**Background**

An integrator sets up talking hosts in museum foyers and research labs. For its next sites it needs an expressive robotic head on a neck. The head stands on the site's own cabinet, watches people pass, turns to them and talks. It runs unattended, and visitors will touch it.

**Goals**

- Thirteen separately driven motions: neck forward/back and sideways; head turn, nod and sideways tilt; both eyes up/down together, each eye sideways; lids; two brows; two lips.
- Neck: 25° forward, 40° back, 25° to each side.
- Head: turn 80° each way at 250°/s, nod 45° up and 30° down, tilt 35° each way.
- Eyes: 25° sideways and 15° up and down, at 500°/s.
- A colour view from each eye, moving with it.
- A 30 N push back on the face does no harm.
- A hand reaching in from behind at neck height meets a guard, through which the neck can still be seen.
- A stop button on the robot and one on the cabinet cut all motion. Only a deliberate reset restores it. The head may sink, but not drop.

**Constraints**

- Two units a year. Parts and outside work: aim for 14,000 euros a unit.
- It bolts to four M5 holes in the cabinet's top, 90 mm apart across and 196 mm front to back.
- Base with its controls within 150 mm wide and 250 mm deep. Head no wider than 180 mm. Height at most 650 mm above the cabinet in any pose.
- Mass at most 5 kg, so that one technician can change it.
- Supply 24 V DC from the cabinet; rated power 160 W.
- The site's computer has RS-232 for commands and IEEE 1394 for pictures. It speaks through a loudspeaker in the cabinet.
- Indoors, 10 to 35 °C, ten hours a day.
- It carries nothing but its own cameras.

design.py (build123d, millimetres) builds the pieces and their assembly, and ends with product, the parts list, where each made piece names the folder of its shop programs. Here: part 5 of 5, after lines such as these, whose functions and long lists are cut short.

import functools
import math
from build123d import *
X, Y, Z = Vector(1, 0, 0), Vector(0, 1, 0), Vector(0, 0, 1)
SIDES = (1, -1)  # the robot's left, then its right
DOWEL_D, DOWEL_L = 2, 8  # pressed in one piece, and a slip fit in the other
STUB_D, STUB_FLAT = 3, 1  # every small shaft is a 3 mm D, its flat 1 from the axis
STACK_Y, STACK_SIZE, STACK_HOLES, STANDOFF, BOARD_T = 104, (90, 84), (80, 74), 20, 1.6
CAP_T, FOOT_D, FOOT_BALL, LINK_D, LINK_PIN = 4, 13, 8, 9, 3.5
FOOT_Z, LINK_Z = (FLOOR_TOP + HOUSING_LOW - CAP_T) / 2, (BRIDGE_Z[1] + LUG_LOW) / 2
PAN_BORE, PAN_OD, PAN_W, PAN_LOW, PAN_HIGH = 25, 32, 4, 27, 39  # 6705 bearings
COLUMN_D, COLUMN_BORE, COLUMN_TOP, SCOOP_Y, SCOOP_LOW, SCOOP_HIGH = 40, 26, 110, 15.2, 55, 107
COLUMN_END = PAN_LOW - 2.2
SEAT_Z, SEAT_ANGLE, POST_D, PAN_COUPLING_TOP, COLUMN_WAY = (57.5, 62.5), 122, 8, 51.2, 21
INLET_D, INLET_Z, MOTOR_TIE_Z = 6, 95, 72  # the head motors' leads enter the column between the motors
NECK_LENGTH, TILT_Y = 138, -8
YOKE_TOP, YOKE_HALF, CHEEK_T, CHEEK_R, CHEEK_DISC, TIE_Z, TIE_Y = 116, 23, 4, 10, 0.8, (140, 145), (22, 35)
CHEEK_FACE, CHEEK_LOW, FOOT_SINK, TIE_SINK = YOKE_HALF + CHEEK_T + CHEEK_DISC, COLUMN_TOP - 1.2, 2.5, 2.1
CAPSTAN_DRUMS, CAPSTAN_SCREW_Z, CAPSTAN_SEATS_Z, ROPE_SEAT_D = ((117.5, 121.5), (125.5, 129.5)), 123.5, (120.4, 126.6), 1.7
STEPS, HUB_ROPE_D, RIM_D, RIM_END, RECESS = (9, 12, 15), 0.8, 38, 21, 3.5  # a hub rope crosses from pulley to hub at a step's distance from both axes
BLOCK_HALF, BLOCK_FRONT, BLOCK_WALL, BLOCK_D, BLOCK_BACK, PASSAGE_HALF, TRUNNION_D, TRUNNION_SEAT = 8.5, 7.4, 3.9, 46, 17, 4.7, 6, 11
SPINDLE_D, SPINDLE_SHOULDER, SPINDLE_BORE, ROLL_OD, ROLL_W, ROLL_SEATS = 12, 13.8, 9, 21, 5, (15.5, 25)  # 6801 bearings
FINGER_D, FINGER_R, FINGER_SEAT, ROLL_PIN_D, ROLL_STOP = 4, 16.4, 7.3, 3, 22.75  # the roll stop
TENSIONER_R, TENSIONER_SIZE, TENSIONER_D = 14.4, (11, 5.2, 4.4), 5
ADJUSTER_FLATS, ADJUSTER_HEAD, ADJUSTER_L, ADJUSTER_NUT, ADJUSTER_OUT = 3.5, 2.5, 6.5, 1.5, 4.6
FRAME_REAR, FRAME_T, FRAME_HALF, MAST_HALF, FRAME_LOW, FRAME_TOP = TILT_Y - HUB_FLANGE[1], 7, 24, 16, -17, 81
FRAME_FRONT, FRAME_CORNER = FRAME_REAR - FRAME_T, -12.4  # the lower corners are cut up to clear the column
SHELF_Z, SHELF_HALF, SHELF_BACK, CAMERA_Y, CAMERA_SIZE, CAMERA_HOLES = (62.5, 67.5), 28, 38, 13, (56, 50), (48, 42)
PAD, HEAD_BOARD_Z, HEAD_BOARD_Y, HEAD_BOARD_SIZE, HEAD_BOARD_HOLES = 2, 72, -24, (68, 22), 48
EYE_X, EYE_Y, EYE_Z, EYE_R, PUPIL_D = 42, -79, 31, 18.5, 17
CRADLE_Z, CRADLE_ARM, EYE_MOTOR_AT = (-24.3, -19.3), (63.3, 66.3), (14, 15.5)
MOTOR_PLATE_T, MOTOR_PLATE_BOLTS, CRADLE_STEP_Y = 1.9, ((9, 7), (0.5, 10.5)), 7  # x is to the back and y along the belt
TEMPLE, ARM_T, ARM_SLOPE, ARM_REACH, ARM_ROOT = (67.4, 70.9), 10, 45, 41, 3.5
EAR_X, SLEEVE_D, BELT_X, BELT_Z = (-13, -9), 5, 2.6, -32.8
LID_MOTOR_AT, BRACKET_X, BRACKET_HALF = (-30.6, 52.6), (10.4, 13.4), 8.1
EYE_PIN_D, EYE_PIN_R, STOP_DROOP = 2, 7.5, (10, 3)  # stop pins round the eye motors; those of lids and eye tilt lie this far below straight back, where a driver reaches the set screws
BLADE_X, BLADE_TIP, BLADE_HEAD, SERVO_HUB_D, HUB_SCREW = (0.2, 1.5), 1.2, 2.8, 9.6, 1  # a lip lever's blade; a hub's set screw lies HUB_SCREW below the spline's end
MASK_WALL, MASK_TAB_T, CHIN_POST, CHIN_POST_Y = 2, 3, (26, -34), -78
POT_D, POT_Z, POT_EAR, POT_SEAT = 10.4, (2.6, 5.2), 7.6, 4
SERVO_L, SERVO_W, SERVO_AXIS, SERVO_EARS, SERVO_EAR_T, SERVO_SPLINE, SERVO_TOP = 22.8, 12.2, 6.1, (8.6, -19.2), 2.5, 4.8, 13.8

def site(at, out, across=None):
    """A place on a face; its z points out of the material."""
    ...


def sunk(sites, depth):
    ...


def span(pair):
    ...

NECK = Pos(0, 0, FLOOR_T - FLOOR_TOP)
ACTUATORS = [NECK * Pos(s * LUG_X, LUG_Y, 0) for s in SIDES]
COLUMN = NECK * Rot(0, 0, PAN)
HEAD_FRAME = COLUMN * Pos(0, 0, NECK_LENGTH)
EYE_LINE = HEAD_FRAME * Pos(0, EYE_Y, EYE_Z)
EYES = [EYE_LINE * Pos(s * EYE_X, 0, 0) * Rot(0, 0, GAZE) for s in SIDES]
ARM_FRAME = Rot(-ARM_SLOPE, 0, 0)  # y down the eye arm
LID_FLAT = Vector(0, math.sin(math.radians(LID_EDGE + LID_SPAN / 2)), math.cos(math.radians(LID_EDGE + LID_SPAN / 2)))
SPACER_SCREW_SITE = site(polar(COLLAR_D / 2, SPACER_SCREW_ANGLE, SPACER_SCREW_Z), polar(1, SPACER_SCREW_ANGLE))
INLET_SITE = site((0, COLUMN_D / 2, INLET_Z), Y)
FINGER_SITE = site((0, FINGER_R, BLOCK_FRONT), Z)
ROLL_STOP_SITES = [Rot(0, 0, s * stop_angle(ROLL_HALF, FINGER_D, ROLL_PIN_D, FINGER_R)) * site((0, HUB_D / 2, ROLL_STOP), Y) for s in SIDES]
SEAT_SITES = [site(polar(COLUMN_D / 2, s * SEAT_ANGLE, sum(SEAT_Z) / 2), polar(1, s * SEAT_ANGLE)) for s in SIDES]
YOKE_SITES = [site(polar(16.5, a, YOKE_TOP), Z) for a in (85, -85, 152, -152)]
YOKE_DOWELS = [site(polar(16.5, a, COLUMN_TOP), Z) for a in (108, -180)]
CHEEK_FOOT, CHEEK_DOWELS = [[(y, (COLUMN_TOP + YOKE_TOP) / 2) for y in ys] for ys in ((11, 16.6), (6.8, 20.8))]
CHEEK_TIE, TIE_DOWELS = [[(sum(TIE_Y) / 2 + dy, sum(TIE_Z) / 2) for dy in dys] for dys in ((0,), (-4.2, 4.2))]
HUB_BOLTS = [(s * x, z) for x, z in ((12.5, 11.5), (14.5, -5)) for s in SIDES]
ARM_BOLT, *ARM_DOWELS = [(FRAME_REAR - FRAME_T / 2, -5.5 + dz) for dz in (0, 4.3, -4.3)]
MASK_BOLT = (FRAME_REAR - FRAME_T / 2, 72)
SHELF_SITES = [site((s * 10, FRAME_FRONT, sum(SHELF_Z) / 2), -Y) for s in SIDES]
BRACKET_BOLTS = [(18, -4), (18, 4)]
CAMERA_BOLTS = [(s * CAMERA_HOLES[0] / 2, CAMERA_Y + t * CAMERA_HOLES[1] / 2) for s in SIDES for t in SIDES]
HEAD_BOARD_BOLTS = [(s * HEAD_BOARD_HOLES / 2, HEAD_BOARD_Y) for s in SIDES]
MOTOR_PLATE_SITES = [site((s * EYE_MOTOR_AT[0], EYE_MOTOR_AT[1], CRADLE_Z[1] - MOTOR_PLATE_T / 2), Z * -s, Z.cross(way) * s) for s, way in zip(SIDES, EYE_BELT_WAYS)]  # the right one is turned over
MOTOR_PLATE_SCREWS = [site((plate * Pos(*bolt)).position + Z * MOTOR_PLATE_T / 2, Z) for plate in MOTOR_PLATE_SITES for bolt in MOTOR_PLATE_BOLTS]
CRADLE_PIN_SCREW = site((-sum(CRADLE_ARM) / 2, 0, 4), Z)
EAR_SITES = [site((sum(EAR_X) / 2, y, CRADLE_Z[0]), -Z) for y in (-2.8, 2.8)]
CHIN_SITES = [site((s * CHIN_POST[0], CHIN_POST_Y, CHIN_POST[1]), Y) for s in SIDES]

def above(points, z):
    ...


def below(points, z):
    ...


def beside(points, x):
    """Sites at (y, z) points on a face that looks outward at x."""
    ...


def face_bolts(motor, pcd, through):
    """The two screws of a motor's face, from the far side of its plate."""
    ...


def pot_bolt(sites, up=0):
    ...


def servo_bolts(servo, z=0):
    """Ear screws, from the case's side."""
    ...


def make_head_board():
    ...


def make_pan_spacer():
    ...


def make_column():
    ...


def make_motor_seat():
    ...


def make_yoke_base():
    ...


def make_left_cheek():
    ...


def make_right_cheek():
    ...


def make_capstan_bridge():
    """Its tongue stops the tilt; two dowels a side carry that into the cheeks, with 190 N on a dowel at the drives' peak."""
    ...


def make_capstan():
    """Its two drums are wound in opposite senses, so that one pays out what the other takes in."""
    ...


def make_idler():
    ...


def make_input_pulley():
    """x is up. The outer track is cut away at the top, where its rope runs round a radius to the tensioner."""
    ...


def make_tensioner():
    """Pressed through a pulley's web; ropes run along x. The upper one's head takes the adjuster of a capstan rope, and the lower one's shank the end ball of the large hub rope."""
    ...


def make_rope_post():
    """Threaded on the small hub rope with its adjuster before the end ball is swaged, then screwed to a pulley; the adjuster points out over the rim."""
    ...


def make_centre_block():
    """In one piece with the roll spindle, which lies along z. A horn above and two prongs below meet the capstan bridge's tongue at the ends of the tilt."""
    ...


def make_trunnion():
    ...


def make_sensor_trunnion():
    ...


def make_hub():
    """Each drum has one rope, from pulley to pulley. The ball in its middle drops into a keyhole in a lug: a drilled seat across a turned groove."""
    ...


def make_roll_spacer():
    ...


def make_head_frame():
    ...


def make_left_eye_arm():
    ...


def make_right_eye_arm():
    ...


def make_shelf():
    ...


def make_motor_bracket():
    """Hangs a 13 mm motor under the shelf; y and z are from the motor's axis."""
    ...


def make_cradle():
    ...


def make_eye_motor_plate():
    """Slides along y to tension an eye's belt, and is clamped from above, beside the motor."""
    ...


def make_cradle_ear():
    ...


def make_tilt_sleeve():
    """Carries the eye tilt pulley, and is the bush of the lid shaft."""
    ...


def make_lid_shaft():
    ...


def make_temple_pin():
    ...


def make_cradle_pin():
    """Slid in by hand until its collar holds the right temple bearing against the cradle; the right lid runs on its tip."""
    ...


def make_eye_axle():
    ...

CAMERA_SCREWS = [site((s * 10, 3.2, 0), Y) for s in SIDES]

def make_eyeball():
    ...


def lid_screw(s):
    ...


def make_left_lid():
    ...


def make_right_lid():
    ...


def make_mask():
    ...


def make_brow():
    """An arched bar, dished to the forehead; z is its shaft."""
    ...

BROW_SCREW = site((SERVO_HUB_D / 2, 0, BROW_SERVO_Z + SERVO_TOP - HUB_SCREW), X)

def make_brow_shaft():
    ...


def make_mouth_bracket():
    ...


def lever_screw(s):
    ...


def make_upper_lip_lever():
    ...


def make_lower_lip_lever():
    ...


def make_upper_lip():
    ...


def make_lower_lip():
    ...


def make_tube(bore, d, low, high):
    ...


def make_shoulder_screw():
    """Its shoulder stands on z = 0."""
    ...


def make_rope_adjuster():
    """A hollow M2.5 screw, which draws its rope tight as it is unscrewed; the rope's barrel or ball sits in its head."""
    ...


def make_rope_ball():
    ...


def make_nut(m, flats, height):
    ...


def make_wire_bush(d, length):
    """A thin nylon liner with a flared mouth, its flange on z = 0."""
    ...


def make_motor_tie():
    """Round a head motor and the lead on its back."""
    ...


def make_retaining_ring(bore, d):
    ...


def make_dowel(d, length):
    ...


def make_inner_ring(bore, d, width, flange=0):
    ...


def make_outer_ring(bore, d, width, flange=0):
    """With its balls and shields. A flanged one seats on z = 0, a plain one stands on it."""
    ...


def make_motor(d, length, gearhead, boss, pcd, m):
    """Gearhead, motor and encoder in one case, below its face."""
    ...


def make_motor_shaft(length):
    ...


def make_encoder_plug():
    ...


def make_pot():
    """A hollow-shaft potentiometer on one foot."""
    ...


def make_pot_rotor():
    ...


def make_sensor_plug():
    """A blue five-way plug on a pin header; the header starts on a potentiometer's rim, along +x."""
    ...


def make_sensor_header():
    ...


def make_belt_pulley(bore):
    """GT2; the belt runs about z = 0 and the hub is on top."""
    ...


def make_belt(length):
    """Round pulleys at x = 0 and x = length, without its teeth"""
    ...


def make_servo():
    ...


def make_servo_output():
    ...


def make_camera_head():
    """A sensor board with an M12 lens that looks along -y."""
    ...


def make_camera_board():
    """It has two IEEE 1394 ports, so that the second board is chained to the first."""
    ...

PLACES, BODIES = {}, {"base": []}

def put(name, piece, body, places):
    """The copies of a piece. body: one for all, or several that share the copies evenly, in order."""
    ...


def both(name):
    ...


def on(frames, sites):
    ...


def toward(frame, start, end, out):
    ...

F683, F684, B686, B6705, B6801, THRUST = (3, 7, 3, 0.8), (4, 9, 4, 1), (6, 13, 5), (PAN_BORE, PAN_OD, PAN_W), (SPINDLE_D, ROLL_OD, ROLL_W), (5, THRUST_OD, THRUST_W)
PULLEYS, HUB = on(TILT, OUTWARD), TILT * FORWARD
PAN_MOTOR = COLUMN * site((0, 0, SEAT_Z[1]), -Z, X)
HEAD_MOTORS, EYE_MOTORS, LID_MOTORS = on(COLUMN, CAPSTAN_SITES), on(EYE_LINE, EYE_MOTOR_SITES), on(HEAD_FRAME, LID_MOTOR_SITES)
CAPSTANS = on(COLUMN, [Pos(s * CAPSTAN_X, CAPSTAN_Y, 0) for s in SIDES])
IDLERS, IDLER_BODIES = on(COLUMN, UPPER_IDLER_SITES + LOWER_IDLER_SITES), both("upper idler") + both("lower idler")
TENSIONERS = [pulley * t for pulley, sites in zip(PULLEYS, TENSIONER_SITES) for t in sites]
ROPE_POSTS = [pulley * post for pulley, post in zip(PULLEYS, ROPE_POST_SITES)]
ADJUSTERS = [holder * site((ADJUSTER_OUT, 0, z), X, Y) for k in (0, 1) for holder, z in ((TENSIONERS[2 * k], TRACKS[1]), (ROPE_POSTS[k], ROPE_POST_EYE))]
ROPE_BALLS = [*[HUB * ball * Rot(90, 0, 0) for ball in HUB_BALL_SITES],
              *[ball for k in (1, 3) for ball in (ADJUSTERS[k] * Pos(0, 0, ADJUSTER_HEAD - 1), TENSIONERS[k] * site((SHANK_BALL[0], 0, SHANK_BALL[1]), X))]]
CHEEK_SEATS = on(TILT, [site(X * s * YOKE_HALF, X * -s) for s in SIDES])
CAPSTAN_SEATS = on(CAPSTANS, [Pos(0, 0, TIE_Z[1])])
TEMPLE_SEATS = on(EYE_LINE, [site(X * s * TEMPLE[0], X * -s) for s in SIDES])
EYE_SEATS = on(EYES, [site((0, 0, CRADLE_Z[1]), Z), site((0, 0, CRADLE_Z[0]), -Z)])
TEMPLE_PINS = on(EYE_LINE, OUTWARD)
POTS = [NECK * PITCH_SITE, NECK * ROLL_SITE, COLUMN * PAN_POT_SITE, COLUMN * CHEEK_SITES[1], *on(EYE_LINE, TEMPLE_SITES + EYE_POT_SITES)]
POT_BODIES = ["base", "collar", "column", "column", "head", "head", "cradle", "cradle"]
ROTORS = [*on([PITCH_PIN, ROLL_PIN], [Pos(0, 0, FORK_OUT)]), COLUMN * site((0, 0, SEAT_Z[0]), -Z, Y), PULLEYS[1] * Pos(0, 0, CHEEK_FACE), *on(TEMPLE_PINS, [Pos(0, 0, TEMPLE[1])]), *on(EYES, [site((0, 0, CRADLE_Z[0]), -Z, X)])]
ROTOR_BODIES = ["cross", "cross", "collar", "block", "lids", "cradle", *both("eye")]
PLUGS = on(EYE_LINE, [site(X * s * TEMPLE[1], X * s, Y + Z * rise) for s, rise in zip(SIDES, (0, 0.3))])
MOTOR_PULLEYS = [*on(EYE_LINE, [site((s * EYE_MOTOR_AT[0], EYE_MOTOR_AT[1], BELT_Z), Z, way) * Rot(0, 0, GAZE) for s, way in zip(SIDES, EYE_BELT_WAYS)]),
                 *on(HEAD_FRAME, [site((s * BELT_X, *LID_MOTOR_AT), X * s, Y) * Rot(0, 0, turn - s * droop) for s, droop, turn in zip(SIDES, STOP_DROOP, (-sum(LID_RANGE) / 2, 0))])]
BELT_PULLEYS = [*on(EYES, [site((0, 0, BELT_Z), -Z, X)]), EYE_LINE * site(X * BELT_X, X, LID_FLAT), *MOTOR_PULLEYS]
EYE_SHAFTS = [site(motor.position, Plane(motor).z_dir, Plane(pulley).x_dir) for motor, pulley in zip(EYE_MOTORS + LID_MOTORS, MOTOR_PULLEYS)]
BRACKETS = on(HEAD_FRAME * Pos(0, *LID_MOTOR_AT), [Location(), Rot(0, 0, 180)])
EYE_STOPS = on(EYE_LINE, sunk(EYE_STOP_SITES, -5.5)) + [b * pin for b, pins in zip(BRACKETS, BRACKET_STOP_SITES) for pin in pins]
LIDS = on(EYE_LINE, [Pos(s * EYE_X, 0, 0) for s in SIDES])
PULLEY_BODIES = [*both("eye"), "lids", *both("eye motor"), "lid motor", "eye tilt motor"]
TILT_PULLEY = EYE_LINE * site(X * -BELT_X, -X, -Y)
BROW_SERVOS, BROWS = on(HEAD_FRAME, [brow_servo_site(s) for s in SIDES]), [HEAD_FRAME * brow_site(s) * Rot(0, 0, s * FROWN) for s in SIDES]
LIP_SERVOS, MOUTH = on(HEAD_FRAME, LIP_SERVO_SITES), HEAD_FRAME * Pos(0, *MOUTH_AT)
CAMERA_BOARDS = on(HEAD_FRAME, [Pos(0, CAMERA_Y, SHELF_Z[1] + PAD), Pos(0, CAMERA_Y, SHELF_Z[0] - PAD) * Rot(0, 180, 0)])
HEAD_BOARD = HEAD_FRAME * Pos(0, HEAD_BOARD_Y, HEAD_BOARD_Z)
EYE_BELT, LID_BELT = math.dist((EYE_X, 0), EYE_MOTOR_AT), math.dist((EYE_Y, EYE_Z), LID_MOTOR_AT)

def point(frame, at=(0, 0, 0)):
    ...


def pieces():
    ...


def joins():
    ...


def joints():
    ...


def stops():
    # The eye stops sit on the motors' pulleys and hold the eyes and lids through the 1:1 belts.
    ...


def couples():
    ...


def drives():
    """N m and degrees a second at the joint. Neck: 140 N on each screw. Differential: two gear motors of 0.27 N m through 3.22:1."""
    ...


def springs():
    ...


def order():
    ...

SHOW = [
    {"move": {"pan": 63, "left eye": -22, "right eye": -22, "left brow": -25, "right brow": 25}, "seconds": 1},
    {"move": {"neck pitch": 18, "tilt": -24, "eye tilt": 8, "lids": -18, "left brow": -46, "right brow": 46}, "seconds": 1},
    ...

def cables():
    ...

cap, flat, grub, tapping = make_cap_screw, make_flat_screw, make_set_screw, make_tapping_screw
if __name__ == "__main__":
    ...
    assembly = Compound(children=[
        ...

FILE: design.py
        *put("Pan bearing outer ring", make_outer_ring(*B6705), "collar", on(NECK, [Pos(0, 0, PAN_HIGH), Pos(0, 0, PAN_LOW)])),  # Pan bearing outer ring
        *put("Pan bearing inner ring", make_inner_ring(*B6705), "column", on(NECK, [Pos(0, 0, PAN_HIGH), Pos(0, 0, PAN_LOW)])),  # Pan bearing inner ring
        *put("Pan spacer", make_pan_spacer(), "collar", [NECK * Pos(0, 0, PAN_LOW + PAN_W)]),  # Pan spacer
        *put("Spacer set screw", grub(2.5, 6), "collar", on(NECK, sunk([SPACER_SCREW_SITE], 0.05))),  # Spacer set screw
        *put("Pan retaining ring", make_retaining_ring(23.9, 27), "column", [NECK * Pos(0, 0, PAN_LOW - 1)]),  # Pan retaining ring
        *put("Column", make_column(), "column", [COLUMN]),  # Column
        *put("Column bush", make_wire_bush(COLUMN_WAY, 6), "column", on(COLUMN, below([(0, 0)], COLUMN_END))),  # Column bush
        *put("Inlet bush", make_wire_bush(INLET_D, (COLUMN_D - COLUMN_BORE) / 2), "column", [COLUMN * INLET_SITE]),  # Inlet bush
        *put("Motor seat", make_motor_seat(), "column", [COLUMN]),  # Motor seat
        *put("Seat screw", cap(2.5, 8), "column", on(COLUMN, sunk(SEAT_SITES, 2.7))),  # Seat screw
        *put("Pan motor", make_motor(16, 52, 20, 7, 12, 2), "column", [PAN_MOTOR]),  # Pan motor
        *put("Pan motor shaft", make_motor_shaft(16), "collar", [COLUMN * site((0, 0, SEAT_Z[1]), -Z, Y)]),  # Pan motor shaft
        *put("Pan motor screw", cap(2, 8), "column", face_bolts(PAN_MOTOR, 12, span(SEAT_Z))),  # Pan motor screw

        *put("Yoke base", make_yoke_base(), "column", [COLUMN]),  # Yoke base
        *put("Yoke dowel", make_dowel(2.5, 8), "column", on(COLUMN, sunk(YOKE_DOWELS, 3.2))),  # Yoke dowel
        *put("Yoke screw", cap(3, 8), "column", on(COLUMN, sunk(YOKE_SITES, 3.2))),  # Yoke screw
        *put("Head motor", make_motor(16, 52, 20, 6, 12, 2), "column", HEAD_MOTORS),  # Head motor
        *put("Head motor shaft", make_motor_shaft(16), both("capstan"), HEAD_MOTORS),  # Head motor shaft
        *put("Head motor screw", cap(2, 6), "column", [b for m in HEAD_MOTORS for b in face_bolts(m, 12, 3)]),  # Head motor screw
        *put("Encoder plug", make_encoder_plug(), "column", on(HEAD_MOTORS, [Pos(3.5, 0, -52)])),  # Encoder plug
        *put("Motor tie", make_motor_tie(), "column", [capstan * site((0, 0, MOTOR_TIE_Z), Z * s, X * s) for capstan, s in zip(CAPSTANS, SIDES)]),  # Motor tie
        *put("Capstan", make_capstan(), both("capstan"), CAPSTANS),  # Capstan
        *put("Capstan set screw", grub(3, 5), both("capstan"), on(CAPSTANS, [site((0, STUB_FLAT + 5, CAPSTAN_SCREW_Z), Y)])),  # Capstan set screw
        *put("Capstan bridge", make_capstan_bridge(), "column", [COLUMN]),  # Capstan bridge
        *put("Capstan bearing outer ring", make_outer_ring(*F683), "column", CAPSTAN_SEATS),  # Capstan bearing outer ring
        *put("Capstan bearing inner ring", make_inner_ring(*F683), both("capstan"), CAPSTAN_SEATS),  # Capstan bearing inner ring
        *put("Left cheek", make_left_cheek(), "column", [COLUMN]),  # Left cheek
        *put("Right cheek", make_right_cheek(), "column", [COLUMN]),  # Right cheek
        *put("Cheek screw", cap(2.5, 6), "column", on(COLUMN, [b for s in SIDES for b in beside(CHEEK_FOOT, s * (YOKE_HALF + CHEEK_T - FOOT_SINK))])),  # Cheek screw
        *put("Cheek dowel", make_dowel(DOWEL_D, DOWEL_L), "column", on(COLUMN, [b for s in SIDES for b in beside(CHEEK_DOWELS, s * (YOKE_HALF + CHEEK_T - DOWEL_L))])),  # Cheek dowel
        *put("Tie screw", cap(2, 6), "column", on(COLUMN, [b for s in SIDES for b in beside(CHEEK_TIE, s * (YOKE_HALF + CHEEK_T - TIE_SINK))])),  # Tie screw
        *put("Tie dowel", make_dowel(DOWEL_D, DOWEL_L), "column", on(COLUMN, [b for s in SIDES for b in beside(TIE_DOWELS, s * (YOKE_HALF + CHEEK_T - DOWEL_L))])),  # Tie dowel
        *put("Idler", make_idler(), IDLER_BODIES, IDLERS),  # Idler
        *put("Idler screw", make_shoulder_screw(), "column", IDLERS),  # Idler screw
        *put("Tilt bearing outer ring", make_outer_ring(*F684), "column", CHEEK_SEATS),  # Tilt bearing outer ring
        *put("Tilt bearing inner ring", make_inner_ring(*F684), "block", CHEEK_SEATS),  # Tilt bearing inner ring
        *put("Centre block", make_centre_block(), "block", [HUB]),  # Centre block
        *put("Trunnion", make_trunnion(), "block", PULLEYS[:1]),  # Trunnion
        *put("Sensor trunnion", make_sensor_trunnion(), "block", PULLEYS[1:]),  # Sensor trunnion
        *put("Input pulley", make_input_pulley(), both("pulley"), PULLEYS),  # Input pulley
        *put("Pulley bearing outer ring", make_outer_ring(*B686), both("pulley"), on(PULLEYS, [Pos(0, 0, TRUNNION_SEAT), Pos(0, 0, TRUNNION_SEAT + 5)])),  # Pulley bearing outer ring
        *put("Pulley bearing inner ring", make_inner_ring(*B686), "block", on(PULLEYS, [Pos(0, 0, TRUNNION_SEAT), Pos(0, 0, TRUNNION_SEAT + 5)])),  # Pulley bearing inner ring

        *put("Tensioner", make_tensioner(), both("pulley"), TENSIONERS),  # Tensioner
        *put("Rope adjuster", make_rope_adjuster(), both("pulley"), ADJUSTERS),  # Rope adjuster
        *put("Adjuster nut", make_nut(2.5, ADJUSTER_FLATS, ADJUSTER_NUT), both("pulley"), sunk(ADJUSTERS, ADJUSTER_OUT - TENSIONER_SIZE[1] / 2)),  # Adjuster nut
        *put("Rope post", make_rope_post(), both("pulley"), ROPE_POSTS),  # Rope post
        *put("Rope post screw", flat(2.5, 5), both("pulley"), sunk(ROPE_POSTS, RECESS - RIM_END)),  # Rope post screw
        *put("Rope ball", make_rope_ball(), ["head", *both("pulley")], ROPE_BALLS),  # Rope ball
        *put("Spindle bush", make_wire_bush(SPINDLE_BORE, TILT_Y - FRAME_FRONT - 1), "block", [HUB * Pos(0, 0, TILT_Y - FRAME_FRONT)]),  # Spindle bush
        *put("Hub", make_hub(), "head", [HUB]),  # Hub
        *put("Roll bearing outer ring", make_outer_ring(*B6801), "head", on(HUB, [Pos(0, 0, z) for z in ROLL_SEATS])),  # Roll bearing outer ring
        *put("Roll bearing inner ring", make_inner_ring(*B6801), "block", on(HUB, [Pos(0, 0, z) for z in ROLL_SEATS])),  # Roll bearing inner ring
        *put("Roll spacer", make_roll_spacer(), "head", [HUB]),  # Roll spacer
        *put("Roll retaining ring", make_retaining_ring(11.2, 14.4), "block", [HUB * Pos(0, 0, ROLL_SEATS[1] + ROLL_W)]),  # Roll retaining ring
        *put("Roll finger", make_dowel(FINGER_D, 24), "block", on(HUB, sunk([FINGER_SITE], FINGER_SEAT))),  # Roll finger
        *put("Roll stop pin", make_dowel(ROLL_PIN_D, 6), "head", on(HUB, sunk(ROLL_STOP_SITES, 3.2))),  # Roll stop pin
        *put("Ring potentiometer", make_tube(15.06, 22, 0, 3.6), "head", [HUB * Pos(0, 0, TILT_Y - FRAME_FRONT - 4)]),  # Ring potentiometer
        *put("Ring potentiometer rotor", make_tube(SPINDLE_D + 0.04, 15, 0, 3.6), "block", [HUB * Pos(0, 0, TILT_Y - FRAME_FRONT - 4)]),  # Ring potentiometer rotor

        *put("Head frame", make_head_frame(), "head", [HEAD_FRAME]),  # Head frame
        *put("Hub screw", cap(2.5, 8), "head", on(HEAD_FRAME, [site((x, FRAME_FRONT + 2.7, z), -Y) for x, z in HUB_BOLTS[:2]])),  # Hub screw
        *put("Mouth bracket screw", cap(2.5, 16), "head", on(HEAD_FRAME, [site((x, FRAME_FRONT - 4, z), -Y) for x, z in HUB_BOLTS[2:]])),  # Mouth bracket screw
        *put("Left eye arm", make_left_eye_arm(), "head", [EYE_LINE * ARM_FRAME]),  # Left eye arm
        *put("Right eye arm", make_right_eye_arm(), "head", [EYE_LINE * ARM_FRAME]),  # Right eye arm
        *put("Arm screw", cap(3, 8), "head", on(HEAD_FRAME, [b for s in SIDES for b in beside([ARM_BOLT], s * (FRAME_HALF + ARM_ROOT))])),  # Arm screw
        *put("Arm dowel", make_dowel(DOWEL_D, DOWEL_L), "head", on(HEAD_FRAME, [b for s in SIDES for b in beside(ARM_DOWELS, s * (FRAME_HALF + ARM_ROOT - DOWEL_L))])),  # Arm dowel
        *put("Shelf", make_shelf(), "head", [HEAD_FRAME]),  # Shelf
        *put("Shelf screw", cap(2.5, 12), "head", on(HEAD_FRAME, SHELF_SITES)),  # Shelf screw
        *put("Camera board", make_camera_board(), "head", CAMERA_BOARDS),  # Camera board
        *put("Camera board screw", cap(2, 5), "head", on(CAMERA_BOARDS, above([(x, y - CAMERA_Y) for x, y in CAMERA_BOLTS], BOARD_T))),  # Camera board screw
        *put("Head board", make_head_board(), "head", [HEAD_BOARD]),  # Head board
        *put("Head board screw", cap(2, 5), "head", on(HEAD_FRAME, above(HEAD_BOARD_BOLTS, HEAD_BOARD_Z + BOARD_T))),  # Head board screw
        *put("Motor bracket", make_motor_bracket(), "head", BRACKETS),  # Motor bracket
        *put("Bracket screw", cap(2, 8), "head", on(HEAD_FRAME, above([(s * x, LID_MOTOR_AT[0] + y) for s in SIDES for x, y in BRACKET_BOLTS], SHELF_Z[1]))),  # Bracket screw
        *put("Eye motor", make_motor(13, 38, 16, 6, 10, 1.6), ["cradle", "head"], EYE_MOTORS + LID_MOTORS),  # Eye motor
        *put("Eye motor shaft", make_motor_shaft(12.5), PULLEY_BODIES[3:], EYE_SHAFTS),  # Eye motor shaft
        *put("Eye motor plate", make_eye_motor_plate(), "cradle", on(EYE_LINE, MOTOR_PLATE_SITES)),  # Eye motor plate
        *put("Motor plate screw", cap(2, 5), "cradle", on(EYE_LINE, MOTOR_PLATE_SCREWS)),  # Motor plate screw
        *put("Eye motor screw", cap(1.6, 6), "cradle", [b for m in EYE_MOTORS for b in face_bolts(m, 10, MOTOR_PLATE_T)]),  # Eye motor screw
        *put("Lid motor screw", cap(1.6, 6), "head", [b for m in LID_MOTORS for b in face_bolts(m, 10, span(BRACKET_X))]),  # Lid motor screw
        *put("Belt pulley", make_belt_pulley(STUB_D), PULLEY_BODIES, BELT_PULLEYS),  # Belt pulley
        *put("Eye tilt pulley", make_belt_pulley(SLEEVE_D), "cradle", [TILT_PULLEY]),  # Eye tilt pulley
        *put("Pulley set screw", grub(2, 3), [*PULLEY_BODIES[:3], "cradle"], [*on(BELT_PULLEYS[:3], [site((STUB_FLAT + 3, 0, 4), X)]), TILT_PULLEY * site((SLEEVE_D / 2 + 3, 0, 4), X)]),  # Pulley set screw
        *put("Long set screw", grub(2, 8), PULLEY_BODIES[3:], on(MOTOR_PULLEYS, [site((STUB_FLAT + 8, 0, 4), X)])),  # Long set screw
        *put("Eye stop pin", make_dowel(EYE_PIN_D, 8), ["cradle", "head"], sunk(EYE_STOPS, 8)),  # Eye stop pin
        *put("Eye belt", make_belt(EYE_BELT), "cradle", [toward(EYE_LINE, (s * EYE_X, 0, BELT_Z), (s * EYE_MOTOR_AT[0], EYE_MOTOR_AT[1], BELT_Z), Z) for s in SIDES]),  # Eye belt
        *put("Lid belt", make_belt(LID_BELT), "head", [toward(HEAD_FRAME, (s * BELT_X, EYE_Y, EYE_Z), (s * BELT_X, *LID_MOTOR_AT), X) for s in SIDES]),  # Lid belt
        *put("Temple bearing outer ring", make_outer_ring(*F683), "head", TEMPLE_SEATS),  # Temple bearing outer ring
        *put("Temple bearing inner ring", make_inner_ring(*F683), ["lids", "cradle"], TEMPLE_SEATS),  # Temple bearing inner ring
        *put("Temple pin", make_temple_pin(), "lids", TEMPLE_PINS[:1]),  # Temple pin
        *put("Cradle pin", make_cradle_pin(), "cradle", TEMPLE_PINS[1:]),  # Cradle pin
        *put("Cradle set screw", grub(1.6, 3), "cradle", [EYE_LINE * CRADLE_PIN_SCREW]),  # Cradle set screw
        *put("Cradle", make_cradle(), "cradle", [EYE_LINE]),  # Cradle
        *put("Cradle ear", make_cradle_ear(), "cradle", [EYE_LINE]),  # Cradle ear
        *put("Ear screw", cap(2, 10), "cradle", on(EYE_LINE, EAR_SITES)),  # Ear screw
        *put("Tilt sleeve", make_tilt_sleeve(), "cradle", [TEMPLE_PINS[1]]),  # Tilt sleeve
        *put("Lid shaft", make_lid_shaft(), "lids", [EYE_LINE * site((0, 0, 0), X, LID_FLAT)]),  # Lid shaft
        *put("Left lid", make_left_lid(), "lids", LIDS[:1]),  # Left lid
        *put("Right lid", make_right_lid(), "lids", LIDS[1:]),  # Right lid
        *put("Lid screw", tapping(2.2, 9.5), "lids", [lid * lid_screw(s) for lid, s in zip(LIDS, SIDES)]),  # Lid screw
        *put("Eyeball", make_eyeball(), both("eye"), EYES),  # Eyeball
        *put("Eye axle", make_eye_axle(), both("eye"), EYES),  # Eye axle
        *put("Eye bearing outer ring", make_outer_ring(*F683), "cradle", EYE_SEATS),  # Eye bearing outer ring
        *put("Eye bearing inner ring", make_inner_ring(*F683), both("eye"), EYE_SEATS),  # Eye bearing inner ring
        *put("Camera head", make_camera_head(), both("eye"), EYES),  # Camera head
        *put("Camera screw", tapping(2.2, 6.5), both("eye"), on(EYES, CAMERA_SCREWS)),  # Camera screw
        *put("Potentiometer", make_pot(), POT_BODIES, POTS),  # Potentiometer
        *put("Potentiometer rotor", make_pot_rotor(), ROTOR_BODIES, ROTORS),  # Potentiometer rotor
        *put("Potentiometer screw", cap(2, 8), POT_BODIES, pot_bolt(POTS, POT_SEAT)),  # Potentiometer screw
        *put("Sensor header", make_sensor_header(), "head", PLUGS),  # Sensor header
        *put("Sensor plug", make_sensor_plug(), "head", PLUGS),  # Sensor plug

        *put("Mask", make_mask(), "head", [HEAD_FRAME]),  # Mask
        *put("Mask screw", cap(2.5, 8), "head", on(HEAD_FRAME, [b for s in SIDES for b in beside([MASK_BOLT], s * (MAST_HALF + MASK_TAB_T))])),  # Mask screw
        *put("Chin screw", tapping(2.9, 9.5), "head", on(HEAD_FRAME, sunk(CHIN_SITES, -3))),  # Chin screw
        *put("Mouth bracket", make_mouth_bracket(), "head", [HEAD_FRAME]),  # Mouth bracket
        *put("Servo", make_servo(), "head", BROW_SERVOS + LIP_SERVOS),  # Servo
        *put("Servo output", make_servo_output(), [*both("brow"), "upper lip", "lower lip"], BROW_SERVOS + LIP_SERVOS),  # Servo output
        *put("Servo screw", tapping(2.2, 9.5), "head", [b for servo in BROW_SERVOS + LIP_SERVOS for b in servo_bolts(servo)]),  # Servo screw
        *put("Brow shaft", make_brow_shaft(), both("brow"), BROWS),  # Brow shaft
        *put("Brow", make_brow(), both("brow"), BROWS),  # Brow
        *put("Upper lip lever", make_upper_lip_lever(), "upper lip", [MOUTH]),  # Upper lip lever
        *put("Lower lip lever", make_lower_lip_lever(), "lower lip", [MOUTH]),  # Lower lip lever
        *put("Spline set screw", grub(2, 3), [*both("brow"), "upper lip", "lower lip"],
             sunk(on(BROWS, [BROW_SCREW]) + on(MOUTH, [lever_screw(s) for s in SIDES]), (SERVO_HUB_D - SERVO_SPLINE) / 2 - 3)),  # Spline set screw
        *put("Upper lip", make_upper_lip(), "head", [HEAD_FRAME]),  # Upper lip
        *put("Lower lip", make_lower_lip(), "head", [HEAD_FRAME]),  # Lower lip
    ])

    product = {
        "name": "Mertz expressive robot head",
        "yearly": 2,
        "pieces": pieces(),
        "bodies": BODIES,
        "joins": joins(),
        "joints": joints(),
        # The two pins of each link's cross that turn in the upper yoke
        "loops": [{"between": [body, "collar"], "at": point(frame, (0, s * LINK_PIN, LINK_Z)), "axis": [0, 1, 0]} for body, frame in zip(both("link cross"), ACTUATORS) for s in SIDES],
        "stops": stops(),
        "couples": couples(),
        "drives": drives(),
        "springs": springs(),
        # Each lip is buttoned on its lever, and unbuttoned before the mask comes off.
        "bends": [[f"{n} lip-1", f"{n} lip lever-1"] for n in ("Upper", "Lower")],
        # Rails. 24 V, 8 A comes from the cabinet to the Supply socket and is fused at 7 A on the carrier board; unswitched, it feeds the 5 V converters of all logic.
        # Stop loop, 24 V: Stop button, then a second stop button that stands on the cabinet's top and plugs into the Remote stop socket, then a relay that only the Reset button pulls in.
        # Their three leads have JST XH plugs of two, three and four ways, wired on the outer pins, so that none works in another's socket.
        # Motor rail, 24 V, 6.6 A at peak: that relay charges it through 12 ohm before a 16 A relay closes. On a stop or a power cut both drop out and the 12 ohm brakes the motors,
        # so that the neck sinks onto its buffers. Each driver board has a lead of AWG 18 with 10 A plugs, senses the rail, and takes up from where its axes stand.
        # Servo rail, 5 V, 3 A: converted from the motor rail, so that a stop cuts it too; it reaches the head by AWG 22, which loses 0.25 V.
        # Driver board-1: Neck motor-1 and -2 (limited to 2.1 A), Pan motor (0.34 A), their encoders, both linear potentiometers, and those of neck pitch, neck roll and pan.
        # Driver board-2: Head motor-1 and -2 (0.34 A), by leads that are tied to them and enter the column; Eye motor-4 (eye tilt, 0.2 A at stall); the tilt potentiometer.
        # Driver board-3: Eye motor-1, -2 (pans) and -3 (lids). The leads of all four eye motors run through the spindle, the column, the fork and the pedestal.
        # Head board, by the same way: four servos (0.65 A each at stall) and the potentiometers of roll, eye tilt, lids and both eyes. There is no brake and no fan.
        # Serial socket: RS-232 to the carrier, which drives the RS-485 bus. Camera socket: IEEE 1394 with its own 12 V to Camera board-1, and by a white six-core lead from its second port to Camera board-2; ribbons join them to the eyes.
        # The fork carries the camera cable and 53 wires, the pedestal six more; no bush is filled past 55 %. The leads are drawn through with crimped contacts, and get their housings afterwards.
        # Below the pedestal the harness is tied to the right side plate and the camera cable is clipped outside the left one, both clear of the actuators.
        "cables": cables(),
        "order": order(),
        "show": SHOW,
        "stands": False,
        "mounted": ["Floor plate-1"],
        "spec": {"grams": 4350, "volts": 24, "watts": 160},
    }
